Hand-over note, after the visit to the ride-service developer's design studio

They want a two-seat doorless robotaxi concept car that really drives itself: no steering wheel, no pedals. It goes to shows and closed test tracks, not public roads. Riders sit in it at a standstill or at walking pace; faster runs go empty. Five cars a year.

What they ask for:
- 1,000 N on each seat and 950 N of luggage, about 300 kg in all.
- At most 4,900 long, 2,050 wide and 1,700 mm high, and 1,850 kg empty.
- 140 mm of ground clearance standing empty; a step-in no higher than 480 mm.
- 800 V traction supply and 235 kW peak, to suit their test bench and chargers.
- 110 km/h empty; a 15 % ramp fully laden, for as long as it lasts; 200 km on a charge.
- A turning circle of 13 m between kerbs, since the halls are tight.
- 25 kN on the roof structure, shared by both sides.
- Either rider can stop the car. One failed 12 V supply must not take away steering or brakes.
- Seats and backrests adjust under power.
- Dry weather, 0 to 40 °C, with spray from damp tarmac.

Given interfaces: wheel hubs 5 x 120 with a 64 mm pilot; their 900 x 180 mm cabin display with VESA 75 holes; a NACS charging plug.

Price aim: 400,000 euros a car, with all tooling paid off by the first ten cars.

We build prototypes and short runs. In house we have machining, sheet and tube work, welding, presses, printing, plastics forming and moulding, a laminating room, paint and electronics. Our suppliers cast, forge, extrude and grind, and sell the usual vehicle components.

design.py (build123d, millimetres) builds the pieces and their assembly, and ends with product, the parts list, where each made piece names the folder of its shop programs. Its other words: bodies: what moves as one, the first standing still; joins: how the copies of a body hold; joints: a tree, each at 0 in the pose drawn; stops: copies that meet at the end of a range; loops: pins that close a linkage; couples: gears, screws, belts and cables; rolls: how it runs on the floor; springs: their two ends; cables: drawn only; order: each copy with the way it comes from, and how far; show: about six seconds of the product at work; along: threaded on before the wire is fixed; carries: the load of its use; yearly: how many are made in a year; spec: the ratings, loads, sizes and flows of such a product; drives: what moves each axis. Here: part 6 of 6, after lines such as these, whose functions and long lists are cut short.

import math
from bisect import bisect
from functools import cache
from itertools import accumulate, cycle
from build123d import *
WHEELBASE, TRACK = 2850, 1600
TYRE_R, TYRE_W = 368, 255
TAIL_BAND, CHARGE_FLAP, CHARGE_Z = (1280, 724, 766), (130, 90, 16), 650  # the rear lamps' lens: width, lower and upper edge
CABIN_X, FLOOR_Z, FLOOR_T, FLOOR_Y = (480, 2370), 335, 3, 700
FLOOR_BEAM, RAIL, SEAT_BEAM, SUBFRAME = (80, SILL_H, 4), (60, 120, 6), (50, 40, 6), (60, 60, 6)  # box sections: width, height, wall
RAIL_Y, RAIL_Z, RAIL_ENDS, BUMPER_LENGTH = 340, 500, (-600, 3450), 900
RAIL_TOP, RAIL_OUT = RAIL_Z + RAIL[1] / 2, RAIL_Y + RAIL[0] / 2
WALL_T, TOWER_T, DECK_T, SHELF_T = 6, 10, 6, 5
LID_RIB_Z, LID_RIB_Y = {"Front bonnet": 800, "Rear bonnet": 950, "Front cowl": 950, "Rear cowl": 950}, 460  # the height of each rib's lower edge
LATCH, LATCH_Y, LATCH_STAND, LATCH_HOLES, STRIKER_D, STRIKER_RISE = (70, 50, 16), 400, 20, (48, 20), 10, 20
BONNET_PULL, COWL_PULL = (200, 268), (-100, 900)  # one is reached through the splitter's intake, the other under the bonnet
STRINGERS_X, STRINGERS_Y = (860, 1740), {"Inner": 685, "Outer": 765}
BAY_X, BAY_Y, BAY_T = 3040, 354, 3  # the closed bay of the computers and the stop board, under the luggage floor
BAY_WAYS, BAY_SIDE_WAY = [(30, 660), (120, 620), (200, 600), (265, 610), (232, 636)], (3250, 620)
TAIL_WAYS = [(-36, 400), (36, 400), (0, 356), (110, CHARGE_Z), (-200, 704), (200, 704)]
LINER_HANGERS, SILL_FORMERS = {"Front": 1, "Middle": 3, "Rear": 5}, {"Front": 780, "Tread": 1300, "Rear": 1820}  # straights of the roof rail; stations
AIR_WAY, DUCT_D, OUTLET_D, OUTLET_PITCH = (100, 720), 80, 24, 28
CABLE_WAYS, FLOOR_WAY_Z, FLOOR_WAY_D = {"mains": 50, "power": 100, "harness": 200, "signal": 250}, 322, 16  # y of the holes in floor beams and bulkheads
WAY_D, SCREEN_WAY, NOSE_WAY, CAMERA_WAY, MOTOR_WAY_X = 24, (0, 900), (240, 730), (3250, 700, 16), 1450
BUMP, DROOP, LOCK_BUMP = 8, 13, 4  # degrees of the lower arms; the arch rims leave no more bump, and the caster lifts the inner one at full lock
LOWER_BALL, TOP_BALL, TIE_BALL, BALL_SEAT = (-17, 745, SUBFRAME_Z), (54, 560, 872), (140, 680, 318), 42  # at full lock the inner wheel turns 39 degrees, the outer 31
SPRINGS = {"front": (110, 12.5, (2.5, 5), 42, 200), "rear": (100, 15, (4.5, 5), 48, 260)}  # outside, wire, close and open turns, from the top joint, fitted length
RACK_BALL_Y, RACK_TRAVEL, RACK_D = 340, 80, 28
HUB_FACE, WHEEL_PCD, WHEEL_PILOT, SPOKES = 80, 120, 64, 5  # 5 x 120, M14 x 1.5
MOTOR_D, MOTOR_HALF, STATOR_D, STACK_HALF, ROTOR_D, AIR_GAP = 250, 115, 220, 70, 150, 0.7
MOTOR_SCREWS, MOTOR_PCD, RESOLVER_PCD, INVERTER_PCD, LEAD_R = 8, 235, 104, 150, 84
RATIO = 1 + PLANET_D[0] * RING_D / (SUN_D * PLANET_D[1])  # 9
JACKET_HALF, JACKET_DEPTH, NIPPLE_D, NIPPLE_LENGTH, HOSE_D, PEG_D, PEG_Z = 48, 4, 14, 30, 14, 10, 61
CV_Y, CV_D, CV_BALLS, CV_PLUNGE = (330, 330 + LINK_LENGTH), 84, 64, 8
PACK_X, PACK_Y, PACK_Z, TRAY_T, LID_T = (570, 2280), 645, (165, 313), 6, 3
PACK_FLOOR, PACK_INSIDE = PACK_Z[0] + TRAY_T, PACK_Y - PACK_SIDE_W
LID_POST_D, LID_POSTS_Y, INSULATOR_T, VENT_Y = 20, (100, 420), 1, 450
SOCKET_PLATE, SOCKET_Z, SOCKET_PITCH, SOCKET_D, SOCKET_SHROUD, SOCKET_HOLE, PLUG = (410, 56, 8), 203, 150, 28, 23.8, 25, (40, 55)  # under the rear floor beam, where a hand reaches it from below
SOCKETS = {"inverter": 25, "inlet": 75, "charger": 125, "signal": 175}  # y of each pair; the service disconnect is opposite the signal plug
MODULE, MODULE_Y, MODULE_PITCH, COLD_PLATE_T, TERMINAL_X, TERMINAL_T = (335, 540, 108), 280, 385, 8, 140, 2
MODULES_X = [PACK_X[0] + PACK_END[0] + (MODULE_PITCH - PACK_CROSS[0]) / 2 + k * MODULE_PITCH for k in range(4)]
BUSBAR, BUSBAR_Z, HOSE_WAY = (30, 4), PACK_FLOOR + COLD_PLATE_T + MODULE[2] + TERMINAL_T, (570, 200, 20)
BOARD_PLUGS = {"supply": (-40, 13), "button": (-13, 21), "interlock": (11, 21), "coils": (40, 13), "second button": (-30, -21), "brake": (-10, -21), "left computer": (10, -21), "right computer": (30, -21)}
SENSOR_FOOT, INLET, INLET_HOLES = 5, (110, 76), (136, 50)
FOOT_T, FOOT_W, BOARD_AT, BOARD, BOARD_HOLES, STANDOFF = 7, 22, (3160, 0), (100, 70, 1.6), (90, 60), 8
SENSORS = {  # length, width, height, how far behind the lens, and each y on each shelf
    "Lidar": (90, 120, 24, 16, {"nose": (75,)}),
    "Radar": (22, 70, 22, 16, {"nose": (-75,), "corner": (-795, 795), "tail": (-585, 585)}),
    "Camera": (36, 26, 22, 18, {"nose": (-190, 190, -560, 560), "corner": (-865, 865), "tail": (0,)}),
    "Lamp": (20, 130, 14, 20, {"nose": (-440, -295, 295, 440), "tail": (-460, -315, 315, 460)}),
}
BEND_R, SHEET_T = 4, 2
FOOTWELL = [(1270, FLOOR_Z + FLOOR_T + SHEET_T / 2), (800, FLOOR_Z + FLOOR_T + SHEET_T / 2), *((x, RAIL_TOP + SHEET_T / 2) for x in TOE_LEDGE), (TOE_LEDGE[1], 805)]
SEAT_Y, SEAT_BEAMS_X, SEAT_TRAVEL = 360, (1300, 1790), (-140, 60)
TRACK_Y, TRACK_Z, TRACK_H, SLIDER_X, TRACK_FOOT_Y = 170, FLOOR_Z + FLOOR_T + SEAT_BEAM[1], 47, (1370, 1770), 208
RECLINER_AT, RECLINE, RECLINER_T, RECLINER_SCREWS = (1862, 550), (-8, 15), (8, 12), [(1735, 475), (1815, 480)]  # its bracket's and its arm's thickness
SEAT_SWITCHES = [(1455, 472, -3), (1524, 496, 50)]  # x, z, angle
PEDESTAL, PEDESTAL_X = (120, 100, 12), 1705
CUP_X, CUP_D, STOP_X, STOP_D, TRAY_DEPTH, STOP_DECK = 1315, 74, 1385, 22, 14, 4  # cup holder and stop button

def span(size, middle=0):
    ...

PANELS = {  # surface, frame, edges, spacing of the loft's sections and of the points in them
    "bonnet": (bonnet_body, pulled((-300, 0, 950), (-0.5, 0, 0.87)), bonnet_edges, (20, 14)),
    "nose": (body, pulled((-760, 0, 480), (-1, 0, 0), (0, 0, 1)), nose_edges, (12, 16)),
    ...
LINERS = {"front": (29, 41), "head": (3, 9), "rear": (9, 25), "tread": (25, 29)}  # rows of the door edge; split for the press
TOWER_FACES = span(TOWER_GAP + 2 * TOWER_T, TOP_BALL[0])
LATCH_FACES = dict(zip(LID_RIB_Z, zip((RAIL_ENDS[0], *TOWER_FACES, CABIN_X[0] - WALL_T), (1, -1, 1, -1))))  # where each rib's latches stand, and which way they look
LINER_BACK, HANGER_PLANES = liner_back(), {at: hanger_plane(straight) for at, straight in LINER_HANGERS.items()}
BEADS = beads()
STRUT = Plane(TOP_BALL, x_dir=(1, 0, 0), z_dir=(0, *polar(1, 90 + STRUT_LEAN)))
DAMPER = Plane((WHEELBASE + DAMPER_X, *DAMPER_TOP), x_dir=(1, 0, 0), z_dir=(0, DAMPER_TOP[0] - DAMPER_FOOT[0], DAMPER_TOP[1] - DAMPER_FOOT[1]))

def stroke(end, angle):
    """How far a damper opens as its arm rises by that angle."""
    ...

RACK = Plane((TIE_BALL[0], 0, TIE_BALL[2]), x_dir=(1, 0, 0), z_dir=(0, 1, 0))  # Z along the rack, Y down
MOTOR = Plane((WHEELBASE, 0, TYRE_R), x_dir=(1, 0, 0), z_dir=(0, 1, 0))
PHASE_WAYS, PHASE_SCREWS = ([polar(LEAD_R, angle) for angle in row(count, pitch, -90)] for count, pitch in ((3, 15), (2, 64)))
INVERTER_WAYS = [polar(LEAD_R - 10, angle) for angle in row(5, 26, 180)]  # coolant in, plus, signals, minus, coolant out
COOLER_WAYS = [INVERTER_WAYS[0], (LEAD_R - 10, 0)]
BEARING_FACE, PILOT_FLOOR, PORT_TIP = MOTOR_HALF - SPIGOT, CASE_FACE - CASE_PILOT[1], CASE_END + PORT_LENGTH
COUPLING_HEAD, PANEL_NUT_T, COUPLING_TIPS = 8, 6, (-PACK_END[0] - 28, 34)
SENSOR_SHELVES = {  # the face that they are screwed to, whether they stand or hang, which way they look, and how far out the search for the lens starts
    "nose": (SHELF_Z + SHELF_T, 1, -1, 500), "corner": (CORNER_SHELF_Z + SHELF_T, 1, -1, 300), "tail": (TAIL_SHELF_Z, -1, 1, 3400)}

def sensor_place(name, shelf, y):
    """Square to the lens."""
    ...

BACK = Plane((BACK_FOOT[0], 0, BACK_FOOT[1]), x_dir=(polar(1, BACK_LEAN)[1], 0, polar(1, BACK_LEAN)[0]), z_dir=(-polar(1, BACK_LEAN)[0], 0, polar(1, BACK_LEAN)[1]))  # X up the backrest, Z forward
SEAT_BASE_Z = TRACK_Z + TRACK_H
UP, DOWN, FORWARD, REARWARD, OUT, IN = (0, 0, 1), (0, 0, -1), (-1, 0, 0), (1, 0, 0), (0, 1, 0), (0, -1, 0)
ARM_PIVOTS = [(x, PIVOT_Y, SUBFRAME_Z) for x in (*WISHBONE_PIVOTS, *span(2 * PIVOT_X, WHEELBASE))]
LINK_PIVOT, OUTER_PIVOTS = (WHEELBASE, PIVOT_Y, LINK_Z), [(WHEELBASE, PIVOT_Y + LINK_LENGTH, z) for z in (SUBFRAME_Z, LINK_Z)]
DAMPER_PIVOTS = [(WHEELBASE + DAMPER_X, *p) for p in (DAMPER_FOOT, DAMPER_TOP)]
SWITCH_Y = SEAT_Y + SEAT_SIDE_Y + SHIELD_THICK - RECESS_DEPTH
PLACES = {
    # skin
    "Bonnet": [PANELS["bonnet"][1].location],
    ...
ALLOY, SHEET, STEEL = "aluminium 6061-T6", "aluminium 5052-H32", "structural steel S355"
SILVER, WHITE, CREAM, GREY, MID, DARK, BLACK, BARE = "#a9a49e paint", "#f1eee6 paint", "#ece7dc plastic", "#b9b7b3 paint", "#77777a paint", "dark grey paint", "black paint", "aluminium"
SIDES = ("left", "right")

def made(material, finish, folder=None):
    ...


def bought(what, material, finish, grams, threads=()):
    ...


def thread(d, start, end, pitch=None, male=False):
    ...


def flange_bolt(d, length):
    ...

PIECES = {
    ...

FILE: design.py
    "Stop button": bought("stop button 22 mm, 2 NC contacts, 24 V 3 A", "PA6", "dark grey plastic", 40, [thread(STOP_D, (0, 0, 0), (0, 0, -14), 1, male=True)]),
    "Button nut": bought("panel nut M22 x 1", "brass", "brass", 8, [thread(STOP_D, (0, 0, 0), (0, 0, -5), 1)]),
    "Belt boss": made(ALLOY, WHITE),
    "Lap belt": bought("adjustable lap belt 48 wide with push-button buckle and an eye for M10 at each end", "PA6", "black plastic", 450),
    "Belt bolt": flange_bolt(10, 20),
    "Suitcase": bought("cabin suitcase", "aluminium", BARE, 4500) | {"prop": True},
}


def every(*names):
    return [f"{name}-{k + 1}" for name in names for k in range(len(PLACES[name]))]


def one(name, k=0):
    return every(name)[k]


def sided(side, *names):
    """The copies on the left (0) or on the right (1)."""
    return [copy for name in names for copy in every(name)[side::2]]


def share(k, count, *names):
    """The copies of one wheel, hub or seat among so many."""
    return [copy for name in names for size in [len(PLACES[name]) // count] for copy in every(name)[k * size:(k + 1) * size]]


def handed(name):
    return [f"{name} {side}-1" for side in SIDES]


def on_side_of(name, side):
    copies = every(name) if name in PLACES else handed(name)
    return copies[side % len(copies)]


def joined(kind, a, *others):
    """Joins each copy of a to the one of each other kind that stands at its turn."""
    a, *others = (every(x) if isinstance(x, str) else x for x in (a, *others))
    return [[a[k % len(a)], b[k % len(b)], kind] for b in others for k in range(max(len(a), len(b)))]


def spread(name, each):
    return [copy for copy in every(name) for _ in range(each)]


BULKHEADS, END_FORMERS = every("Front bulkhead", "Rear bulkhead"), every("Nose former", "Tail former")
FRONT_RAILS, REAR_RAILS = every("Rail")[:2], every("Rail")[2:]
HANGERS, PACK_WALLS = [f"{at} liner hanger" for at in LINER_HANGERS], ("Pack end", "Socket end", "Pack cross member")
JOINS = [
    # MIG-welded frame, subframes, pack case and seat frames; TIG on wheels and uprights
    *joined("weld", "Sill", spread("Floor beam", 2), "Floor", BULKHEADS[:1], BULKHEADS[1:], "Front sill former", "Tread sill former", "Rear sill former", "Outer stringer"),
    *joined("weld", "Floor", "Seat beam", "Pedestal", "Footwell", "Floor rib", "Toe beam", "Gusset", "Inner stringer"), *joined("weld", BULKHEADS, "Floor beam", "Toe beam"),
    *joined("weld", "Gusset", spread("Toe beam", 2)), *joined("weld", "Footwell", every("Toe beam")[:1]), *joined("weld", "Floor rib", every("Floor beam")[:1]), *joined("weld", "Pedestal", every("Seat beam")[1:]),
    *joined("weld", "Brace cap", "Damper brace", "Damper cheek"), *joined("weld", "Splitter arm", "Nose former"), *joined("weld", "Undertray", "Tail former"), *joined("weld", "Screen bracket", "Dash beam", "Fascia"),
    *joined("weld", FRONT_RAILS, BULKHEADS[:1], "Nose former", every("Post")[:4], "Front tower frame", "Rear tower frame", "Front deck", "Cowl deck"),
    *joined("weld", REAR_RAILS, BULKHEADS[1:], "Tail former", every("Post")[4:], "Damper cheek", "Link clevis", "Rear deck"),
    *joined("weld", "Bumper beam", END_FORMERS), *joined("weld", "Nose former", "Lamp shelf", "Corner shelf"), *joined("weld", "Strut plate", "Front tower frame", "Rear tower frame"),
    *joined("weld", "Front wheelhouse", "Front bulkhead", "Front tower frame", "Rear tower frame"), *joined("weld", "Rear wheelhouse", "Rear bulkhead"),
    *joined("weld", "Luggage floor", "Rear bulkhead", "Tail former", "Damper cheek", "Rear wheelhouse", "Quarter wall", "Wall rib"), *joined("weld", "Quarter wall", "Wall rib"),
    *joined("weld", every("Bay front", "Bay side"), "Rear deck", "Luggage floor"), *joined("weld", "Bay side", "Bay front", "Tail former"), *joined("weld", "Tail former", "Rear deck", "Tail shelf"),
    *joined("weld", "Upper rail", "Rear tower frame", "Front bulkhead"),
    *joined("weld", handed("Roof rail"), "Front pillar plate", "Rear pillar plate", "Roof header", *HANGERS), *joined("weld", "Roof rib", "Roof header"),
    *joined("weld", "Dash bracket", "Front bulkhead", "Dash beam", "Knee panel", "Fascia"), *joined("weld", "Screen stand", "Fascia"),
    *(join for k in (0, 1) for join in joined("weld", share(k, 2, "Subframe side"), share(k, 2, "Arm clevis"), share(k, 2, "Post tube"), *([cross] for cross in share(k, 2, "Subframe cross")))),
    *joined("weld", "Mount tube", spread("Subframe cross", 2)), *joined("weld", "Steering arm", "Ball boss"),
    *joined("weld", "Front upright", "Steering arm", "Strut arm"), *joined("weld", "Rear arm", "Damper clevis"), *joined("weld", "Wheel barrel", "Wheel centre"),
    *joined("weld", "Pack tray", "Pack side", *PACK_WALLS), *(join for side in every("Pack side") for join in joined("weld", [side], *PACK_WALLS)),  # all round, and tested for leaks
    *joined("weld", "Lid post", spread("Pack cross member", 2 * len(LID_POSTS_Y))),
    *joined("weld", "Seat side", spread("Seat base", 2), spread("Seat pan", 2), "Belt boss"), *joined("weld", "Back hoop", "Back plate"), *joined("weld", "Recliner arm", spread("Back hoop", 2)),
    *([copy, on_side_of(other, side), "glue"] for name, rows in BEADS.items() for copy, (_, *others, side) in zip(every(name), rows) for other in others),
    *joined("glue", handed("Seam bead"), *map(handed, ("Wing", "Roof arch", "Quarter", "Sill cover", *(f"{name.capitalize()} liner" for name in LINERS)))), *joined("glue", "Headliner", "Roof rib", "Rear camera"),
    *joined("glue", "Front arch fillet", "Front arch rim", "Front wheelhouse"), *joined("glue", "Rear arch fillet", "Rear arch rim", "Rear wheelhouse"), *joined("glue", "Lid gasket", "Pack side"),
    *joined("glue", "Lid insulator", "Pack lid"),
    *joined("glue", every(*(f"{at} bead" for at in LID_RIB_Z)), spread("Bonnet", 2) + spread("Cowl cover", 2), every(*(f"{at} rib" for at in LID_RIB_Z))),
    *joined("glue", "Dash bead", "Front bulkhead", "Dash top"), *joined("glue", "Header bead", "Roof header", "Roof", handed("Quarter")), *joined("glue", handed("Nose bead"), "Nose former", "Nose"),
    *joined("glue", "Luggage bead", "Luggage floor", "Tail", handed("Quarter")), *joined("glue", "Tail shelf bead", "Tail shelf", "Tail lens"), *joined("glue", "Hem bead", "Undertray", "Tail"),
    *(join for at in STRINGERS_Y for join in joined("glue", handed(f"{at} tread bead"), f"{at} stringer", handed("Tread liner"))),
    *joined("glue", handed("Rail bead"), handed("Roof rail"), handed("Roof arch")), *joined("glue", handed("Trim bead"), handed("Roof rail"), handed("Arch trim")),
    *joined("glue", handed("Lens cord"), handed("Lamp lens"), "Nose", handed("Wing")), *joined("glue", handed("Brow cord"), handed("Lamp lens"), handed("Wing")),
    *joined("glue", handed("Nose cord"), "Nose", handed("Wing")), *joined("glue", handed("Roof cord"), "Roof", handed("Quarter")), *joined("glue", handed("Tail cord"), "Tail", handed("Quarter")),
    *joined("glue", every("Upper band cord", "Lower band cord"), "Tail", "Tail lens"),
    *joined("glue", "Floor", "Kick trim", "Quarter trim"), *joined("glue", "Quarter trim", "Luggage floor", "Upper trim"), *joined("glue", "Dash bracket", handed("Dash cap")),
    *joined("glue", "Cushion", "Seat pan"), *joined("glue", "Back plate", "Backrest", "Back shell"), *joined("glue", sided(0, "Seat side"), "Shield left"), *joined("glue", sided(1, "Seat side"), "Shield right"),
    *joined("glue", "Seat switch", [one("Shield left"), one("Shield right", 1)]), *joined("glue", "Armrest body", "Pedestal", "Armrest nose", "Arm pad"),
    *joined("glue", "Console", "Pedestal", every("Seat beam")[:1]),
    *joined("glue", "Wheel insert", spread("Wheel centre", SPOKES)), *joined("glue", "Centre cap", "Wheel centre"),
    *joined("press", "Valve", "Wheel barrel"),
    *joined("press", share(0, 2, "Arm bush"), "Wishbone"), *joined("press", share(1, 2, "Arm bush"), "Rear arm"), *joined("press", "Link bush", "Camber link"),
    *joined("press", "Upright bush", "Rear upright"), *joined("press", "Ball seat", "Wishbone"), *joined("press", "Tyre", "Wheel barrel"),
    *joined("press", "Bumper plug", spread("Bumper beam", 2)), *(join for k in (0, 1) for join in joined("press", share(k, 2, "Subframe plug"), share(k, 2, "Subframe side"))),
    *joined("press", "Stator", "Motor housing"), *joined("press", "Rotor shaft", "Rotor", "Rotor seal", "Rotor bearing inner", "Sun gear", "Resolver rotor"), *joined("press", "End shield", "Rotor bearing outer"),
    *joined("press", "Inverter housing", "Link bearing outer", "Shaft seal"), *joined("press", "Link bearing inner", "Inner joint right"),
    *joined("rests", "Suitcase", "Luggage floor"),
]

BODIES = {"body": every("Floor"), "rack": every("Rack bar"), "rotor": every("Rotor", "Rotor shaft", "Rotor seal", "Rotor bearing inner", "Sun gear", "Resolver rotor"), "carrier": every("Planet carrier")}
JOINTS, LOOPS, STOPS, COILS = [], [], [], []


def joint(kind, name, on, at, axis, **words):
    JOINTS.append({"name": name, "type": kind, "on": on, "moves": name, "at": list(at), "axis": list(axis), **words})


joint("slide", "rack", "body", RACK.origin, OUT, range=[-RACK_TRAVEL, RACK_TRAVEL])
joint("hinge", "rotor", "body", MOTOR.origin, IN)
joint("hinge", "carrier", "body", MOTOR.origin, IN)
STOPS += [{"joint": "rack", "at": way * RACK_TRAVEL, "between": every("Rack bar", "Rack housing")} for way in (-1, 1)]
COUPLES = [{"follows": "rotor", "drive": "carrier", "ratio": RATIO, "between": every("Sun gear", "Planet carrier"), "unit": True}]

for k, side in enumerate(SIDES):
    sign = 2 * k - 1
    here = lambda p: [(p := tuple(p))[0], sign * p[1], p[2]]
    name = lambda what: f"{side} {what}"
    wheel = lambda corner: share(corner, 4, "Hub spindle", "Brake disc", "Wheel barrel", "Wheel centre", "Wheel insert", "Centre cap", "Tyre", "Valve", "Wheel bolt")
    BODIES |= {
        name("wishbone"): sided(k, "Wishbone", "Ball seat", "Circlip") + sided(k, "Arm bush")[:2],
        name("knuckle"): sided(k, "Front upright", "Steering arm", "Ball boss", "Strut arm", "Strut tube", "Strut spring", "Strut bolt", "Strut nut", "Lower ball", "Lower ball bolt", "Tie rod ball", "Tie rod bolt", "Front caliper")
        + [one("Hub ring", k)] + share(k, 2, "Front hub bolt", "Front caliper bolt"),
        name("strut rod"): sided(k, "Strut rod"), name("tie rod"): sided(k, "Tie rod"), name("front wheel"): wheel(k),
        name("rear arm"): sided(k, "Rear arm", "Damper clevis", "Damper sleeve", "Damper bolt", "Damper nut", "Fork sleeve", "Fork bolt", "Fork nut") + sided(k, "Arm bush")[2:],
        name("camber link"): sided(k, "Camber link", "Link bush", "Link sleeve", "Link bolt", "Link nut"),
        name("upright"): sided(k, "Rear upright", "Hub shim", "Upright bush", "Rear caliper") + [one("Hub ring", k + 2)] + share(k, 2, "Rear hub bolt", "Rear caliper bolt"),
        name("damper"): sided(k, "Damper tube", "Damper spring"), name("damper rod"): sided(k, "Damper rod"),
        name("output"): [handed("Inner joint")[k], one("Side gear", k)] + every("Link bearing inner") * k,
        name("inner cage"): sided(k, "Inner cage"), name("half shaft"): sided(k, "Half shaft"), name("outer cage"): sided(k, "Outer cage"),
        name("rear wheel"): wheel(k + 2) + sided(k, "Outer joint", "Hub nut"),
        name("seat"): share(k, 2, "Seat slider", "Seat base", "Seat screw", "Seat side", "Seat pan", "Recliner", "Recliner screw", "Cushion", "Shield left", "Shield right", "Belt boss", "Lap belt", "Belt bolt") + sided(k, "Seat switch"),
        name("backrest"): share(k, 2, "Recliner arm", "Back hoop", "Back plate", "Back shell", "Backrest"),
    }
    inner, outer = (here((WHEELBASE, y, TYRE_R)) for y in CV_Y)
    joint("hinge", name("wishbone"), "body", here(ARM_PIVOTS[0]), (sign, 0, 0), range=[-DROOP, BUMP])
    joint("ball", name("knuckle"), name("wishbone"), here(LOWER_BALL), here((Vector(TOP_BALL) - Vector(LOWER_BALL)).normalized()))
    joint("slide", name("strut rod"), name("knuckle"), here(TOP_BALL), here(STRUT.z_dir), range=[stroke("front", BUMP), stroke("front", -DROOP)])
    joint("ball", name("tie rod"), "rack", here((TIE_BALL[0], RACK_BALL_Y, TIE_BALL[2])), here(OUT))
    joint("hinge", name("front wheel"), name("knuckle"), here((0, TRACK / 2, TYRE_R)), IN)
    joint("hinge", name("rear arm"), "body", here(ARM_PIVOTS[2]), (sign, 0, 0), range=[-DROOP, BUMP])
    joint("hinge", name("upright"), name("rear arm"), here(OUTER_PIVOTS[0]), REARWARD)
    joint("hinge", name("camber link"), "body", here(LINK_PIVOT), REARWARD)
    joint("hinge", name("damper"), name("rear arm"), here(DAMPER_PIVOTS[0]), REARWARD)
    joint("slide", name("damper rod"), name("damper"), here(DAMPER_PIVOTS[1]), here(DAMPER.z_dir), range=[stroke("rear", BUMP), stroke("rear", -DROOP)])
    joint("hinge", name("rear wheel"), name("upright"), here((WHEELBASE, TRACK / 2, TYRE_R)), IN)
    joint("hinge", name("output"), "body", inner, IN)
    joint("turn-slide", name("inner cage"), name("output"), inner, here(OUT), about=list(REARWARD), range={"slide": [-CV_PLUNGE, CV_PLUNGE]})
    joint("hinge", name("half shaft"), name("inner cage"), inner, UP)
    joint("hinge", name("outer cage"), name("half shaft"), outer, UP)
    joint("slide", name("seat"), "body", here((sum(SLIDER_X) / 2, SEAT_Y, TRACK_Z + 15)), REARWARD, range=list(SEAT_TRAVEL))
    joint("hinge", name("backrest"), name("seat"), here((RECLINER_AT[0], SEAT_Y, RECLINER_AT[1])), OUT, range=list(RECLINE))
    LOOPS += [
        {"between": [name("strut rod"), "body"], "at": here(TOP_BALL), "axis": here(STRUT.z_dir), "type": "ball"},  # a thrust bearing in rubber
        {"between": [name("tie rod"), name("knuckle")], "at": here(TIE_BALL), "axis": list(UP), "type": "ball"},
        {"between": [name("camber link"), name("upright")], "at": here(OUTER_PIVOTS[1]), "axis": list(REARWARD)},
        {"between": [name("damper rod"), "body"], "at": here(DAMPER_PIVOTS[1]), "axis": list(REARWARD)},
        *({"between": [name("outer cage"), name("rear wheel")], "at": here((x, CV_Y[1], TYRE_R)), "axis": list(REARWARD)} for x in span(CV_BALLS, WHEELBASE)),
    ]
    COUPLES.append({"follows": name("output"), "drive": "carrier", "ratio": 1, "between": [one("Side gear", k), one("Planet carrier")], "unit": True})  # the differential is open; 1 : 1 holds straight ahead
    STOPS += [{"joint": name("seat"), "at": end, "between": sided(k, "Seat slider", "Seat track")} for end in SEAT_TRAVEL]
    STOPS += [{"joint": name("backrest"), "at": end, "between": [one("Recliner arm", 2 * k), one("Recliner", k)]} for end in RECLINE]
    for end, arm, tube, kind, frame in (("front", "wishbone", "knuckle", "Strut", STRUT), ("rear", "rear arm", "damper", "Damper", DAMPER)):
        STOPS += [{"joint": name(arm), "at": angle, "between": sided(k, f"{kind} tube", f"{kind} rod")} for angle in (-DROOP, BUMP)]
        top, foot = (here(frame.from_local_coords((0, 0, -s))) for s in accumulate(SPRINGS[end][3:]))
        COILS.append({"copy": one(f"{kind} spring", k), "from": [name(tube), foot], "to": [name(f"{kind.lower()} rod"), top]})


def put(copies, way=UP, travel=300):
    copies = every(copies) if isinstance(copies, str) else copies
    return [{"put": list(copies)} | ({"path": [list(move) for move in way]} if isinstance(way, list) else {"from": list(way), "travel": travel})]


def turned_to(side, way):
    return [turned_to(side, move) for move in way] if isinstance(way, list) else (way[0], way[1] * (2 * side - 1), way[2])


def put_both(copies, way=OUT, travel=300):
    """Left and right; the way is that of the right."""
    copies = every(copies) if isinstance(copies, str) else copies
    return [step for side in (0, 1) for step in put(copies[side::2], turned_to(side, way), travel)]


def along_own(name, only=slice(None), travel=60, then=()):
    """Screws, nuts and rings, each along its own axis, and so on out of the car."""
    steps = {}
    for copy, at in list(zip(every(name), PLACES[name]))[only]:
        steps.setdefault(tuple(round(c, 6) + 0.0 for c in Plane(at).z_dir), []).append(copy)
    return [step for way, copies in steps.items() for step in put(copies, [tuple(c * travel for c in way), *then] if then else way, travel)]


def group(name, steps, way=UP, travel=300):
    return [{"group": name, "steps": steps}, *put([f"@{name}"], way, travel)]


def block_of(k, count, name):
    size = len(PLACES[name]) // count
    return slice(k * size, (k + 1) * size)


def subframe(k):
    return [*put(share(k, 2, "Subframe cross")), *put_both(share(k, 2, "Subframe side")), *put(share(k, 2, "Post tube", "Mount tube")), *put_both(share(k, 2, "Arm clevis")),
            *along_own("Subframe plug", block_of(k, 2, "Subframe plug")), *put(every("Mount pad")[2:] if k else every("Mount pad")[:2])]


def bushed(bushes, travel=60):
    return [step for bush, way in zip(bushes, cycle((FORWARD, REARWARD))) for step in put([bush], way, travel)]


def fit_sensors(facing, way):
    """Those that stand on their shelves, or those that hang under them."""
    chosen = lambda *names: [copy for name in names for copy, at in zip(every(name), PLACES[name]) if Plane(at).z_dir.dot(Vector(facing)) > 0]
    return put(chosen(*SENSORS), way) + put(chosen("Sensor screw"), way)


def pivots(name, only=slice(None), length=110, bolt_then=(), nut_then=()):
    return along_own(f"{name} bolt", only, length, bolt_then) + along_own(f"{name} nut", only, 30, nut_then)


def corner(k):
    """Hangs the suspension, brakes and wheels' hubs of one side."""
    side, out, mine = SIDES[k], turned_to(k, OUT), slice(k, None, 2)
    hub = lambda at, end: put([one("Hub ring", at), one("Hub spindle", at)], out, 60) + along_own(f"{end} hub bolt", block_of(k, 2, f"{end} hub bolt"))
    brake = lambda at, end: put([one("Brake disc", at)], out, 120) + put(sided(k, f"{end} caliper"), FORWARD, 130) + along_own(f"{end} caliper bolt", block_of(k, 2, f"{end} caliper bolt"), 60, [(-130, 0, 0), away])
    away = turned_to(k, (0, 600, 0))
    arm_bushes, upright_bushes, sleeves = (sided(k, name) for name in ("Arm bush", "Upright bush", "Pivot sleeve"))
    return [
        *put(sided(k, "Strut tube", "Strut rod", "Strut spring", "Top mount"), DOWN, 750), *along_own("Top mount screw", mine),
        *group(f"{side} wishbone", put(sided(k, "Wishbone")) + bushed(arm_bushes[:2]) + bushed(sleeves[:4]) + put(sided(k, "Ball seat", "Lower ball"), UP, 100) + put(sided(k, "Circlip"), DOWN, 30), out, 550), *pivots("Pivot", slice(k, 4, 2)),
        *group(f"{side} knuckle", put(sided(k, "Ball boss")) + put(sided(k, "Steering arm")) + put(sided(k, "Front upright")) + put(sided(k, "Strut arm"), turned_to(k, IN)) + hub(k, "Front"), out),
        *along_own("Lower ball bolt", mine, 120), *along_own("Tie rod bolt", mine, 80), *pivots("Strut", mine, 190, [away], nut_then=[(-170, 0, 0), away]), *brake(k, "Front"),
        *group(f"{side} camber link", put(sided(k, "Camber link")) + bushed(sided(k, "Link bush")) + bushed(sleeves[8:10]), out, 550), *pivots("Pivot", slice(k + 8, 10, 2), 110, [away]),
        *group(f"{side} damper", put(sided(k, "Damper tube", "Damper rod", "Damper spring")) + bushed(sleeves[10:] + sided(k, "Damper sleeve")), turned_to(k, tuple(-DAMPER.z_dir)), 600),
        *pivots("Pivot", slice(k + 10, None, 2), 130, [(0, 0, -700)]),
        *group(f"{side} rear arm", put(sided(k, "Rear arm")) + put(sided(k, "Damper clevis")) + bushed(arm_bushes[2:]) + bushed(sleeves[4:8]), out, 550), *pivots("Pivot", slice(k + 4, 8, 2)), *pivots("Damper", mine),
        *put([handed("Inner joint")[k], *sided(k, "Inner cage", "Half shaft", "Outer cage", "Outer joint")], out, 1150),
        *group(f"{side} upright", put(sided(k, "Rear upright")) + bushed(upright_bushes[1::-1]) + bushed(upright_bushes[2:]) + bushed(sided(k, "Fork sleeve", "Link sleeve"), 80)
               + put(sided(k, "Hub shim"), out, 60) + hub(k + 2, "Rear"), out),
        *pivots("Fork", mine, 230), *pivots("Link", mine, 130), *along_own("Hub nut", mine), *brake(k + 2, "Rear"),
    ]


def seat(k):
    mine = lambda *names: share(k, 2, *names)
    back = put(mine("Recliner", "Recliner arm")) + put(mine("Back hoop"), tuple(BACK.x_dir)) + put(mine("Back plate"), tuple(BACK.x_dir)) + put(mine("Back shell"), tuple(-BACK.z_dir))
    frame = put(mine("Seat base")) + put(mine("Seat side")) + put(mine("Seat pan")) + put_both(mine("Belt boss"), OUT, 60) + group(f"{SIDES[k]} seat back", back, REARWARD) + along_own("Recliner screw", block_of(k, 2, "Recliner screw"))
    shields = put(mine("Shield left"), IN, 60) + put(mine("Shield right"), OUT, 60) + put(sided(k, "Seat switch"), turned_to(k, OUT), 30)
    return [*put(mine("Seat track", "Seat slider")), *put(mine("Track screw"), turned_to(k, [(0, 0, 300), (0, 900, 0)])), *group(f"{SIDES[k]} seat", frame + shields, turned_to(k, [(0, 0, 24), (-440, 0, 0), (0, 900, 0)])), *put(mine("Seat screw"), UP, 150),
            *put(mine("Backrest"), FORWARD, 300), *put(mine("Cushion"), (-1, 0, 1), 250),
            *put(mine("Lap belt")), *along_own("Belt bolt", slice(3 * k, 3 * k + 1), 30),
            *along_own("Belt bolt", slice(k + 1, k + 2), 36, [(125, 0, 0), (0, 0, 900)])]  # the inner one comes down behind the armrest


def pull(name):
    return tuple(PANELS[name][1].z_dir)


def off_skin(name):
    return turned_to(0, pull(name))


def laid(*panels, beads=()):
    """The beads for these panels, laid on the open frame just before they go on."""
    short = [copy for name, rows in BEADS.items() for copy, (_, _, skin, _) in zip(every(name), rows) if skin in panels]
    return [{"put": short + [copy for name in beads for copy in (every(name) if name in PLACES else handed(name))], "in_place": "poured"}]


DRIVE_UNIT = [
    *put("Motor housing"), *put("Stator", IN), *along_own("Stator peg"), *along_own("Hose nipple"), *along_own("Breather"),
    *group("left shield", put([one("End shield")]) + put("Wave washer", OUT, 40) + put(sided(0, "Rotor bearing outer", "Rotor bearing inner"), OUT, 40), IN),
    *group("rotor", put("Rotor shaft") + put("Rotor", IN), OUT, 400),
    *group("right shield", put([one("End shield", 1)]) + put(sided(1, "Rotor bearing outer", "Rotor bearing inner"), IN, 40), OUT),
    *put(every("Resolver rotor", "Resolver stator", "Phase block"), OUT, 60), *along_own("Resolver screw"), *put("Rotor seal", OUT, 40), *put(every("Reducer case", "Sun gear", "Planet carrier", "Side gear"), IN),
    *group("inverter", put("Inverter housing") + put(every("Link bearing outer", "Link bearing inner"), OUT, 40) + put("Bearing circlip", OUT, 30) + put("Shaft seal", OUT, 30)
           + put("Inverter", IN, 170) + along_own("Inverter screw"), OUT),
    *put_both("Cradle"), *along_own("Motor screw", travel=190),
]
PACK = [*put("Pack tray"), *put("Pack side"), *put(every(*PACK_WALLS)), *put("Lid post"), *put("Hose grommet", FORWARD, 50),
        *along_own("Hose coupling", travel=80), *along_own("Pack vent"), *along_own("Fitting nut", travel=40),
        *put("Cold plate"), *put("Module"), *put("Junction block"), *put("Socket plate", REARWARD, 100), *along_own("Socket screw"), *put("Module screw", UP, 160), *put(every("Busbar", "Cross busbar")),
        *put("Terminal screw"), *put("Lid gasket"), *group("lid", put("Pack lid") + put("Lid insulator", DOWN)), *put("Lid screw")]
ROOF_FRAME = [*put("Roof header"), *put_both(handed("Roof rail")), *put("Front pillar plate", FORWARD, 40), *put_both("Rear pillar plate", IN, 40),
              *(step for name, plane in zip(HANGERS, HANGER_PLANES.values()) for step in put_both(name, tuple(-plane.y_dir), 80)), *put("Roof rib", REARWARD)]
LID_RIBS = [step for k, at in enumerate(LID_RIB_Z) for step in group(f"{at.lower()} rib", put(f"{at} rib") + put(share(k, 4, "Striker"), (-LATCH_FACES[at][1], 0, 0), 30))]
# Each panel is held by suction cups on the setting fixture, with shims in its seams, until its beads have cured
SKIN_ORDER = [
    *laid(beads=["Trim bead"]), *put_both(handed("Arch trim"), [(0, -100, 100), (0, 0, 500)]), *laid("Dash top", beads=["Dash bead"]), *put("Dash top", UP, 500),
    *laid("Front liner", "Head liner", "Rear liner", beads=["Inner tread bead", "Outer tread bead"]), *(step for name in LINERS for step in put_both(handed(f"{name.capitalize()} liner"))), *put_both(handed("Dash cap")),
    *laid("Sill cover", "Quarter", "Wing", "Roof", beads=["Seam bead", "Rail bead", "Header bead", "Luggage bead"]),
    *put_both(handed("Sill cover")), *put_both(handed("Quarter"), off_skin("quarter")), *put_both(handed("Roof arch"), off_skin("arch")), *put_both(handed("Wing"), off_skin("wing")),
    *laid(beads=["Roof cord", "Tail cord", "Hem bead"]), *put("Roof"), *put("Tail", REARWARD), *laid(beads=["Tail shelf bead", "Upper band cord", "Lower band cord"]), *put("Tail lens", REARWARD),
    *laid(beads=["Nose bead", "Nose cord"]), *put("Nose", FORWARD, 400), *laid("Lamp lens", beads=["Lens cord", "Brow cord"]), *put_both(handed("Lamp lens"), off_skin("lens")),
    *laid(beads=[f"{at} bead" for at in LID_RIB_Z]), *put("Cowl cover", UP, 500), *put("Bonnet", pull("bonnet")),
]
ORDER = [
    *put("Floor beam"), *put_both("Sill"), *put("Floor rib"), *put("Floor"), *put("Seat beam"), *put("Pedestal"), *put("Front bulkhead", FORWARD), *put("Rear bulkhead", REARWARD),
    *put("Toe beam", UP, 700), *put("Gusset", UP, 700), *put("Footwell", UP, 800),
    *put(FRONT_RAILS, FORWARD), *put(REAR_RAILS, REARWARD), *put("Post", DOWN), *put_both("Link clevis"), *put(every("Front deck", "Cowl deck", "Rear deck"), UP, 600),
    *put("Nose former", FORWARD), *put("Tail former", REARWARD), *put(every("Bumper beam")[:1], FORWARD), *put(every("Bumper beam")[1:], REARWARD), *put("Lamp shelf", FORWARD),
    *put("Corner shelf"), *put("Tail shelf", REARWARD), *put("Bay front"), *put("Bay side"),
    *put("Splitter arm", FORWARD), *put("Undertray", DOWN, 150),
    *put_both(every("Front wheelhouse", "Rear wheelhouse")), *put(every("Front tower frame", "Rear tower frame"), UP, 600), *put("Strut plate"), *put("Upper rail"),
    *put("Damper cheek", UP, 500), *put("Damper brace"), *put("Brace cap"), *put("Luggage floor"), *put("Quarter wall"), *put("Wall rib"),
    *put("Dash bracket"), *put("Dash beam"), *put("Screen bracket", REARWARD), *put("Knee panel", (1, 0, -0.4), 500), *put("Fascia", REARWARD, 500), *put("Screen stand"),
    *put_both(every("Front sill former", "Tread sill former", "Rear sill former"), (0, 1, 1)), *put(every("Inner stringer", "Outer stringer")),
    *group("roof frame", ROOF_FRAME, UP, 900), *along_own("Pillar bolt"), *along_own("Pillar nut", travel=30),
    *(step for end, way in enumerate((FORWARD, REARWARD)) for step in put(share(end, 2, "Harness grommet"), way, 100)), *put("Wall grommet", FORWARD, 20),
    *put(every("Floor grommet", "Luggage grommet"), DOWN, 20), *along_own("Bay grommet", travel=20), *along_own("Bumper plug"), *group("pack", PACK, DOWN), *along_own("Pack bolt", travel=100),
    *group("front subframe", subframe(0) + put(every("Rack housing", "Rack bar", "Tie rod", "Tie rod ball")) + along_own("Rack bolt", travel=100), DOWN),
    *group("rear subframe", subframe(1) + group("drive unit", DRIVE_UNIT) + along_own("Cradle bolt", travel=100), DOWN, 400), *along_own("Subframe bolt", travel=100),
    *corner(0), *corner(1),
    *put(every("Charger", "Zone controller", "Battery 12 V", "Air unit", "Brake actuator", "Computer"), UP, 520), *put(every("Radiator", "Heat pump"), DOWN, 420),
    *fit_sensors(DOWN, [(0, 0, -40), (300, 0, 0)]), *put(every("Charge inlet", "Charge flap"), REARWARD), *along_own("Unit screw", travel=300),
    *put("Board spacer"), *put("Stop board"), *put("Board screw"), *fit_sensors(UP, UP),
    *put("Latch"), *along_own("Latch screw", travel=30, then=[(0, 0, 500)]), *put(every("Release pull")[:1], FORWARD), *put(every("Release pull")[1:], [(-30, 0, 0), (0, 0, 400)]), *LID_RIBS, *put("Hatch cover", UP, 100), *put("Hatch screw", UP, 40),
    *put_both("Quarter trim", [(-620, 0, 0), (0, 0, 226), (0, 400, 0)]), *put_both("Kick trim", [(0, 0, 100), (130, 0, 0), (0, 400, 0)]), *laid("Upper trim"), *put_both("Upper trim", IN, 200),
    *put("Headliner", DOWN, 40), *put("Rear camera"),
    *put("Console"), *put("Armrest body"), *group("armrest nose", put("Armrest nose") + put("Stop button", UP, 60) + put("Button nut", [(0, 0, -35), (70, 0, 0)]), FORWARD, 100), *put("Arm pad"),
    *seat(0), *seat(1), *put(every("Screen", "Display"), REARWARD, 200), *along_own("Screen screw", travel=30),
    *SKIN_ORDER, *put("Splitter", DOWN, 100), *along_own("Splitter bolt"),
    *put_both(every("Front arch rim", "Rear arch rim")), {"put": every("Front arch fillet", "Rear arch fillet"), "in_place": "poured"},
    *(step for k in range(4) for out in [turned_to(k % 2, OUT)] for step in group(
        f"wheel {k + 1}", put([one("Wheel barrel", k)]) + put([one("Wheel centre", k)], out) + put([one("Valve", k)], tuple(-Plane(PLACES["Valve"][k]).z_dir), 50)
        + put([one("Tyre", k)], turned_to(k % 2, IN)) + put(share(k, 4, "Wheel insert", "Centre cap"), out, 60), out)),
    *along_own("Wheel bolt"), *put("Pack plug", [(40, 0, 0), (0, 0, -120)]), *put("Suitcase", [(0, 0, 20), (1000, 0, 0)]),
]


def cable(d, finish, corners, side=1, to=None, on=None):
    """Runs straight from corner to corner with bends of four diameters, and may end with a free loop to a moving body."""
    points = [Vector(x, side * y, z) for x, y, z in corners]
    through = [(points[0], points[1] - points[0])]
    for before, p, after in zip(points, points[1:], points[2:]):
        a, b = p - before, after - p
        run = min(4 * d * math.tan(math.radians(a.get_angle(b)) / 2) + d, 0.49 * a.length + 0.5 * a.length * (before is points[0]), 0.49 * b.length + 0.5 * b.length * (after is points[-1]))
        through += [(p - a.normalized() * run, a), (p + b.normalized() * run, b)]
    through = [[f"{SIDES[side > 0]} {on}" if on else "body", list(p), list(way.normalized())] for p, way in through + [(points[-1], points[-1] - points[-2])]]
    return {"d": d, "finish": finish, "through": through + [[f"{SIDES[side > 0]} {link}", [x, side * y, z], [u, side * v, w]] for link, (x, y, z), (u, v, w) in to or []]}


def both(*words, **more):
    return [cable(*words, side=side, **more) for side in (-1, 1)]


def under_floor(way, dy=0, dz=0, side=1):
    """From behind the rear bulkhead to ahead of the front one."""
    return [(x, side * CABLE_WAYS[way] + dy, FLOOR_WAY_Z + dz) for x in (CABIN_X[1] + 90, CABIN_X[0] - 80)]


def on_motor(point, y):
    return WHEELBASE + point[0], y, TYRE_R - point[1]


def into_case(point, y):
    """Round the half shaft's inner joint, into an end of the drive unit."""
    x, _, z = on_motor(point, 0)
    return [(2600, 250, z), (2690, 345, z), (x, 345, z), (x, y, z)]


def on_pack(socket, side=1, dy=0, dz=0):
    """Into a plug at the pack's rear end."""
    return [(PACK_X[1] + SOCKET_PLATE[2] + PLUG[1] + run, side * SOCKETS[socket] + dy, SOCKET_Z + dz) for run in (80, 0)]


def out_of_bay(way, side=1, dy=0, dz=0):
    y, z = BAY_WAYS[way]
    return [(x, side * y + dy, z + dz) for x in (BAY_X + 40, 2600)]


def off_board(plug, z):
    x, y = BOARD_PLUGS[plug]
    return [(BOARD_AT[0] + x, BOARD_AT[1] + y, height) for height in (BOARD_TOP, z)]


def off_inlet(x, way):
    """Down behind the bumper beam and forward through the tail former."""
    y, z = TAIL_WAYS[way]
    return [(x, y, CHARGE_Z - INLET[1] / 2), (x, y, z), (3380, y, z)]


def sensor_lead(name, shelf, y):
    top = tuple((sensor_place(name, shelf, y) * Pos(SENSORS[name][0] / 2 + 2, 0, SENSORS[name][2])).position)
    side = math.copysign(1, y)
    start = {"nose": [(-530, y / 5, 626), (-530, y / 5, 730), (-560, side * NOSE_WAY[0], 730), (-625, side * NOSE_WAY[0], 730)], "corner": [(-530, side * 120, 626), (-530, side * 120, 670), (-530, side * 560, 670), (-530, side * 600, 775)],
             "tail": [(3380, side * 200, 630), (3420, side * 200, 630), (3420, side * 200, 704), (3490, side * 200, 704)]}[shelf]
    return cable(3, WIRE, [*start, (*top[:2], top[2] + 24 * SENSOR_SHELVES[shelf][1]), top])


def release_cables(pull, front, rear):
    """From a pull to the latch on its side, across to that one's fellow, and from both back to the rear two."""
    (x, low), (back, foot) = ((LATCH_FACES[at][0] + LATCH_FACES[at][1] * LATCH[2] / 2, LID_RIB_Z[at] + STRIKER_RISE + 15 - LATCH[1]) for at in (front, rear))
    _, y, z = pull
    mine = math.copysign(LATCH_Y - 14, y)
    return [cable(4, WIRE, [pull, (x + 14, y, z), (x, mine, z), (x, mine, low)]),
            cable(4, WIRE, [(x, side * (LATCH_Y - LATCH[0] / 2), low + 8) for side in (-1, 1)]),
            *both(4, WIRE, [(x, LATCH_Y + 14, low), (x, LATCH_Y + 14, low - 36), (back, LATCH_Y + 14, foot - 36), (back, LATCH_Y + 14, foot)])]


# Supply rails, and what reaches each load
#   800 V, 400 A: eight modules in series, through the service disconnect and the junction block's fuse and contactors, to the plugs behind the pack. Orange cables, 50 mm2 to the
#     inverter (three phases to the stator), 70 mm2 to the charge inlet in the tail, 16 mm2 to the charger, which feeds the heat pump. A mains lead runs from the inlet to the charger.
#     The inlet's two pins carry both AC and DC: the fast-charge contactors part them from the pack, and the battery manager closes these only on a locked DC plug.
#   12 V left and 12 V right, 125 A each: from the charger's converter through a battery and its fuse box. Each feeds one rack motor (16 mm2), one computer, one half of the brake
#     actuator and one coolant pump. The left also feeds the fan, the right the air unit, the screen and the zone controller.
#   The computers feed and command the inverter, the battery manager, the inlet (pilot, proximity, flap), the seats and what stands in the tail; their data bus runs on in the
#     12 V looms to every unit. The battery manager reads the modules along a chain of leads, and closes the precharge relay before the contactors.
#     Each seat's two switches and its recliner are wired to its slider's plug, which a rolling loop joins to the track's.
#   The zone controller drives the front lamps, and reads the lidar and the radars and cameras in the nose and its corners.
#   The brake actuator reads the four speed rings and drives the two parking motors.
#   Each cable is a sheathed lead with its return, but for the interlock wire, the single 800 V cores and the batteries' leads, which return through straps to the frame
#     The converter (35 mm2) and each rack motor (16 mm2) have a return lead of their own to the battery's minus.
#   Stop circuit, 12 V, 0.7 A: computer, stop board's fuse, the button's first contact, interlock loop (inlet, inverter, pack's plugs, charger, heat pump), contactors' coils.
#     The second contact feeds the run line to the brake actuator and both computers: when it drops, the actuator brakes to a stand and parks, whatever the computers say.
ORANGE, WIRE, RED, HOSE = "orange plastic", "black plastic", "red plastic", "black rubber"

BOARD_TOP, NIPPLE_TIP, MODULE_TOP = RAIL_TOP + DECK_T + STANDOFF + BOARD[2], MOTOR_D / 2 + NIPPLE_LENGTH, BUSBAR_Z - TERMINAL_T
INLET_SIDE = [(3500, INLET[0] / 2), (3500, TAIL_WAYS[3][0]), (3420, TAIL_WAYS[3][0])]
DRIVE_HOSE = [(2500, 240, 290), *into_case(INVERTER_WAYS[0], PORT_TIP)[1:]]
COMPUTER_TEE = tuple(a + (b - a) / 5 for a, b in zip(*DRIVE_HOSE[:2]))
CABLES = [
    *(cable(14, ORANGE, [*on_pack("inverter", side)[::-1], (2490, side * SOCKETS["inverter"], TYRE_R - way[1]), *into_case(way, PORT_TIP)]) for side, way in ((1, INVERTER_WAYS[1]), (-1, INVERTER_WAYS[3]))),
    *(cable(12, ORANGE, [on_motor(way, PILOT_FLOOR), on_motor(way, STACK_HALF + 28)]) for way in PHASE_WAYS),
    cable(4, WIRE, [on_motor((0, -r), PILOT_FLOOR + 14) for r in (44, LEAD_R - 12)]),
    *both(16, ORANGE, [*off_inlet(3560, 1), (3180, 60, 490), (3060, 90, 525), (2680, 90, 525), (2470, SOCKETS["inlet"], SOCKET_Z), on_pack("inlet")[1]]),
    cable(12, ORANGE, [*off_inlet(3540, 2), (3180, 0, 490), (3060, 0, 525), (2680, 0, 525), (2560, CABLE_WAYS["mains"], FLOOR_WAY_Z), under_floor("mains")[1], (280, 0, 490), (30, 0, 490), (30, 0, 660), (-125, 0, 660)]),
    *both(10, ORANGE, [*on_pack("charger")[::-1], (on_pack("charger")[0][0], CABLE_WAYS["power"], FLOOR_WAY_Z), under_floor("power")[1], (250, 50, 480), (60, 50, 480), (60, 50, 630), (-125, 50, 630)]),
    cable(10, ORANGE, [(-125, 120, 600), (10, 120, 600), (10, 120, 480), (-355, 120, 480)]),
    *both(10, RED, [(-290, 120, 696), (-290, 120, 810), (-290, 270, 810), (-290, 270, 746)]),
    *both(10, WIRE, [(-340, 120, 696), (-340, 120, 810), (-340, 255, 810), (-340, 255, 746)]),
    *both(10, RED, [(-175, 240, 620), (50, 240, 620), (50, 240, 340), (50, 170, 340)]),
    *both(10, WIRE, [(-175, 226, 600), (50, 226, 600), (50, 226, 358), (50, 170, 358)]),
    *both(8, RED, [(3110, 200, 600), out_of_bay(2)[1], *under_floor("harness", -2.5), (300, 200, 450), (100, 210, 450), (100, 210, 660), (-175, 210, 660)]),
    *both(5, WIRE, [(3110, 260, 610), out_of_bay(3, dy=-5)[1], *under_floor("signal", -4), (300, 250, 470), (0, 250, 470), (0, 182, 600), (-530, 182, 600), (-530, 130, 600)]),
    *both(4, WIRE, [(-545, 130, 590), (-545, 177, 590), (-20, 177, 590), (30, 130, 450), (50, 130, 382)]),
    cable(8, RED, [(-175, -290, 620), (205, -290, 620)]), cable(8, RED, [(-175, 290, 690), (75, 290, 690), (75, -290, 690), (205, -290, 690)]),
    cable(8, RED, [(-175, 280, 620), (180, 280, 620)]), cable(6, RED, [(-405, 230, 610), (-520, 230, 610), (-520, 130, 610)]),
    cable(6, RED, [(-405, -305, 610), (-470, -305, 610), (-470, -400, 610), (-470, -400, 380), (-470, -260, 350), (-512, -260, 350)]),
    *both(6, RED, [(-380, 345, 640), (-380, 400, 640), (-380, 400, 410), (-380, 210, 410)]),
    cable(6, WIRE, [(-175, 210, 720), (40, 210, 720), (100, 0, 720), (160, 0, 720), (160, 0, 900), (620, 0, 900), (700, 120, 1036), (925, 120, 1036)]),
    *(sensor_lead(name, shelf, y) for name in SENSORS for shelf, ys in SENSORS[name][4].items() for y in ys),
    *both(4, WIRE, [(3250, 310, 620), (3250, 540, 620), (*CAMERA_WAY[:2], 760), (*CAMERA_WAY[:2], 1000), (3100, 680, 1170), (3100, 600, 1340), (3100, 540, 1384), (3140, 440, 1388), (3254, 440, 1368)]),
    cable(6, WIRE, [(3110, 117, 620), out_of_bay(1, dy=-3)[1], (2540, 150, 400), *into_case(INVERTER_WAYS[2], PORT_TIP)]),
    cable(6, WIRE, [(3110, -120, 620), out_of_bay(1, -1)[1], (2500, 170, 420), (2470, 170, SOCKET_Z), on_pack("signal", dy=-5)[1]]),
    cable(6, WIRE, [*((x, y, CHARGE_Z - 4) for x, y in INLET_SIDE), (3380, 110, 636)]),
    *(lead for x in MODULES_X for lead in both(3, WIRE, [(x + dx, 180, MODULE_TOP + rise) for dx, rise in ((TERMINAL_X, 0), (TERMINAL_X, 14), (MODULE_PITCH - TERMINAL_X, 14), (MODULE_PITCH - TERMINAL_X, 0))])),
    *both(4, WIRE, [(3110, 270, 610), out_of_bay(3, dy=5)[1], under_floor("signal", 1.5, 4)[0], (1620, 251.5, 326), (1520, SEAT_Y, 322), (MOTOR_WAY_X, SEAT_Y, 322), (MOTOR_WAY_X, SEAT_Y, 370)]),
    *(lead for (x, z, _), y in zip(SEAT_SWITCHES, (SEAT_Y + 60, SEAT_Y + 90)) for lead in both(
        3, WIRE, [(x, SWITCH_Y, z), (x, y, z), (sum(SLIDER_X) / 2, y - 30, z), (sum(SLIDER_X) / 2, y - 30, SEAT_BASE_Z)], on="seat")),
    *(cable(4, WIRE, [(RECLINER_AT[0], y, RECLINER_AT[1] - 28), (RECLINER_AT[0], y, 470), (sum(SLIDER_X) / 2, y, 470), (sum(SLIDER_X) / 2, y, SEAT_BASE_Z)], side, on="seat") for side in (-1, 1) for y in [SEAT_Y - side * 110]),
    *both(4, WIRE, [(x, SEAT_Y - 65, TRACK_Z + 14) for x in (MOTOR_WAY_X + 22, 1560)], to=[("seat", (1600, SEAT_Y + 130, 400), FORWARD), ("seat", (sum(SLIDER_X) / 2, SEAT_Y + 130, SEAT_BASE_Z - 6), UP)]),
    # stop circuit
    cable(4, RED, [*off_board("supply", 620), (3120, 90, 620)]),
    *(cable(4, RED, [*off_board(f"{name} computer", 610 + 10 * side), (BOARD_AT[0] + BOARD_PLUGS[f"{name} computer"][0], side * 90, 610 + 10 * side)]) for name, side in zip(SIDES, (-1, 1))),
    *(cable(3, RED, [*off_board(plug, 664), *out_of_bay(0, -1, dy, 4), under_floor("mains", dy, 3, side=-1)[0], (1900, dy - 50, 325), (1760, dy, 322), (PEDESTAL_X, dy, 322), (PEDESTAL_X, dy, 700),
                     (1668, dy, 740), (1668, dy, 780), (1560, dy, 780), (1480, dy, 738), (STOP_X + 20, dy, 738), (STOP_X, dy, 738)]) for plug, dy in (("button", 2), ("second button", -2))),
    cable(4, RED, [*off_board("coils", 660), *out_of_bay(0, dy=4), (2520, 180, 420), (2480, 180, SOCKET_Z), on_pack("signal", dy=5)[1]]),
    cable(4, RED, [*off_board("brake", 656), *out_of_bay(0, -1, dz=-4), *under_floor("harness", -4, side=-1), (320, -230, 480), (110, -235, 480), (110, -235, 680), (205, -235, 680)]),
    *(cable(3, RED, corners) for corners in (
        [*off_board("interlock", 690), (3380, 110, 690), *((x, y, CHARGE_Z + 5) for x, y in INLET_SIDE[::-1])],
        [*((x + 8, y, CHARGE_Z + 2) for x, y in INLET_SIDE), (3390, 110, 675), (3100, 125, 675), *out_of_bay(1, dy=5), (2560, 170, 410), *into_case((INVERTER_WAYS[2][0], -6), PORT_TIP)],
        [*into_case((INVERTER_WAYS[2][0], 6), PORT_TIP)[::-1], (2490, 175, 300), (2460, 175, SOCKET_Z + 7), on_pack("signal", dz=7)[1]],
        [*on_pack("signal", dz=-7)[::-1], (2430, 204, FLOOR_WAY_Z), under_floor("harness", 4)[1], (280, 150, 500), (40, 150, 500), (40, 150, 660), (-125, 150, 660)],
        [(-125, -150, 660), (20, -150, 660), (20, -150, 500), (-355, -150, 500)],
        [(-355, -130, 480), (280, -130, 480), *under_floor("mains", 0, -3, side=-1)[::-1], *out_of_bay(0, dy=-4)[::-1], *off_board("interlock", 660)[::-1]])),
    *release_cables((RAIL_ENDS[0] - WALL_T + TOWER_T, *BONNET_PULL), "Front bonnet", "Rear bonnet"), *release_cables((TOWER_FACES[1], *COWL_PULL), "Front cowl", "Rear cowl"),
    # brake lines; each hose carries its wheel's sensor lead, and at the rear the parking motor's; drawn as one
    *(cable(7, HOSE, [(205, -220 * side, 590), (110, -220 * side, 590), (60, 290, 590), (10, 420, 590), (-50, 420, 520), (-50, 420, 350)], side, [("knuckle", (-25, 695, 345), (-0.6, 0.3, 0.7)), ("knuckle", (-146, 765, TYRE_R), OUT)]) for side in (-1, 1)),
    *(cable(5, HOSE, [(205, -250 * side, 600), (120, -250 * side, 600), (120, 270, 500), (300, 270, 500), *under_floor("signal", 2, -3)[::-1], (2560, 270, 420), (2640, 400, 420), (2680, 440, 420), (2680, 440, 360)], side,
            [("upright", (WHEELBASE - 146, 765, TYRE_R), OUT)]) for side in (-1, 1)),
    # earth straps: both batteries, and the drive unit on its rubber mounts
    *both(10, WIRE, [(-340, 270, 746), (-340, 270, 800), (-416, 270, 800), (-416, 270, 578)]),
    cable(8, WIRE, [(WHEELBASE, 40, TYRE_R + MOTOR_D / 2), (WHEELBASE, 40, 545), (WHEELBASE, RAIL_Y - RAIL[0] / 2, 545)]),
    # coolant: from the pumps down the right side, through the inverter, the stator's jacket and the reducer's oil cooler, and back up the left.
    # The cold plates lie between the two sides, and so do the two computers, one after the other; the radiator and the charger have loops of their own
    *both(HOSE_D, HOSE, [(-465, 150, 450), (-512, 150, 450)]), *both(12, HOSE, [(-355, 85, 510), (0, 85, 510), (0, 85, 600), (-125, 85, 600)]),
    *both(HOSE_D, HOSE, [(-355, 190, 420), (-240, 190, 420), (-100, 250, 262), (370, 250, 262), (450, 320, 200), (470, *HOSE_WAY[:2]), (PACK_X[0] - COUPLING_TIPS[1], *HOSE_WAY[:2])]),
    *both(HOSE_D, HOSE, [(end + way * COUPLING_TIPS[0], *HOSE_WAY[:2]) for end, way in zip(PACK_X, (-1, 1))]),
    *(cable(HOSE_D, HOSE, [(PACK_X[1] + COUPLING_TIPS[1], *HOSE_WAY[:2]), (2390, *HOSE_WAY[:2]), (2440, 270, 200), *DRIVE_HOSE], side) for side in (-1, 1)),
    *both(10, HOSE, [(3110, *BAY_WAYS[4]), out_of_bay(4)[1], COMPUTER_TEE]), cable(10, HOSE, [(3300, y, BAY_WAYS[4][1]) for y in (-90, 90)]),
    cable(HOSE_D, HOSE, [*into_case(INVERTER_WAYS[4], PORT_TIP)[:0:-1], (2620, 230, 440), (2610, 0, TYRE_R), (WHEELBASE - NIPPLE_TIP, 0, TYRE_R)]),
    cable(HOSE_D, HOSE, [(WHEELBASE + NIPPLE_TIP, 0, TYRE_R), (3100, 0, TYRE_R), (3100, -250, TYRE_R), (3020, -345, TYRE_R), on_motor(COOLER_WAYS[1], -345), on_motor(COOLER_WAYS[1], -PORT_TIP)]),
    *(lead for x in MODULES_X for lead in both(6, HOSE, [(x - 40, HOSE_WAY[0], HOSE_WAY[1]), (x, MODULE_Y + MODULE[1] / 2 + 3, PACK_FLOOR + COLD_PLATE_T / 2)])),
    # refrigerant to the cabin's air unit, and its two ducts to the footwell
    *both(10, "aluminium", [(-355, 18, 440), (100, 18, 440), (100, 18, 610), (180, 18, 610)]), *both(DUCT_D, WIRE, [(430, *AIR_WAY), (FOOTWELL[-1][0] - SHEET_T / 2, *AIR_WAY)]),
]

product = {
    "name": "Two-seat robotaxi concept car",
    "yearly": 5,
    "pieces": {name: words | ({"folder": words["folder"] or name.lower().replace(" ", "_")} if "folder" in words else {}) for name, words in PIECES.items()},
    "bodies": BODIES, "joins": JOINS, "joints": JOINTS, "stops": STOPS, "loops": LOOPS, "couples": COUPLES, "springs": COILS, "cables": CABLES, "order": ORDER,
    "rolls": {"along": list(FORWARD), "wheels": [[f"{side} {end} wheel", one("Tyre", 2 * axle + k)] for axle, end in enumerate(("front", "rear")) for k, side in enumerate(SIDES)], "driven_by": "left rear wheel"},  # both rear wheels drive
    "drives": [
        {"joint": "carrier", "by": every("Stator", "Rotor"), "rated": 1500, "peak": 350 * RATIO, "speed": 5640, "brake": True},  # the brake is the two parking calipers
        {"joint": "rack", "by": every("Rack housing", "Rack bar"), "rated": 8000, "peak": 11000, "speed": 100},
        *({"joint": f"{side} seat", "by": sided(k, "Seat track", "Seat slider"), "rated": 600, "peak": 1000, "speed": 20, "brake": True} for k, side in enumerate(SIDES)),
        *({"joint": f"{side} backrest", "by": [one("Recliner", k), one("Recliner arm", 2 * k)], "rated": 100, "peak": 150, "speed": 4, "brake": True} for k, side in enumerate(SIDES)),
    ],
    # rated with two riders of 100 kg and their luggage
    "carries": [{"on": [copy], "newtons": 1000} for copy in every("Cushion")] + [{"on": every("Luggage floor"), "newtons": 950}],
    "show": [
        {"move": {"left seat": SEAT_TRAVEL[0], "right seat": SEAT_TRAVEL[0]}, "seconds": 1}, {"move": {"left backrest": RECLINE[1], "right backrest": RECLINE[1]}, "seconds": 1},
        {"light": True, "seconds": 0.5},
        *({"move": {"rack": way * RACK_TRAVEL, "left wishbone": LOCK_BUMP * (way > 0), "right wishbone": LOCK_BUMP * (way < 0)}, "seconds": 0.7} for way in (1, 0, -1, 0)),
        {"move": {"carrier": 360}, "seconds": 2.5},
    ],
    "spec": {"grams": 1_500_000, "size": [4450, 1855, 1525], "volts": 800, "watts": 235_000, "mates": [[one("Hub spindle"), "PCD 120"], [one("Screen"), "VESA 75"]]},
}
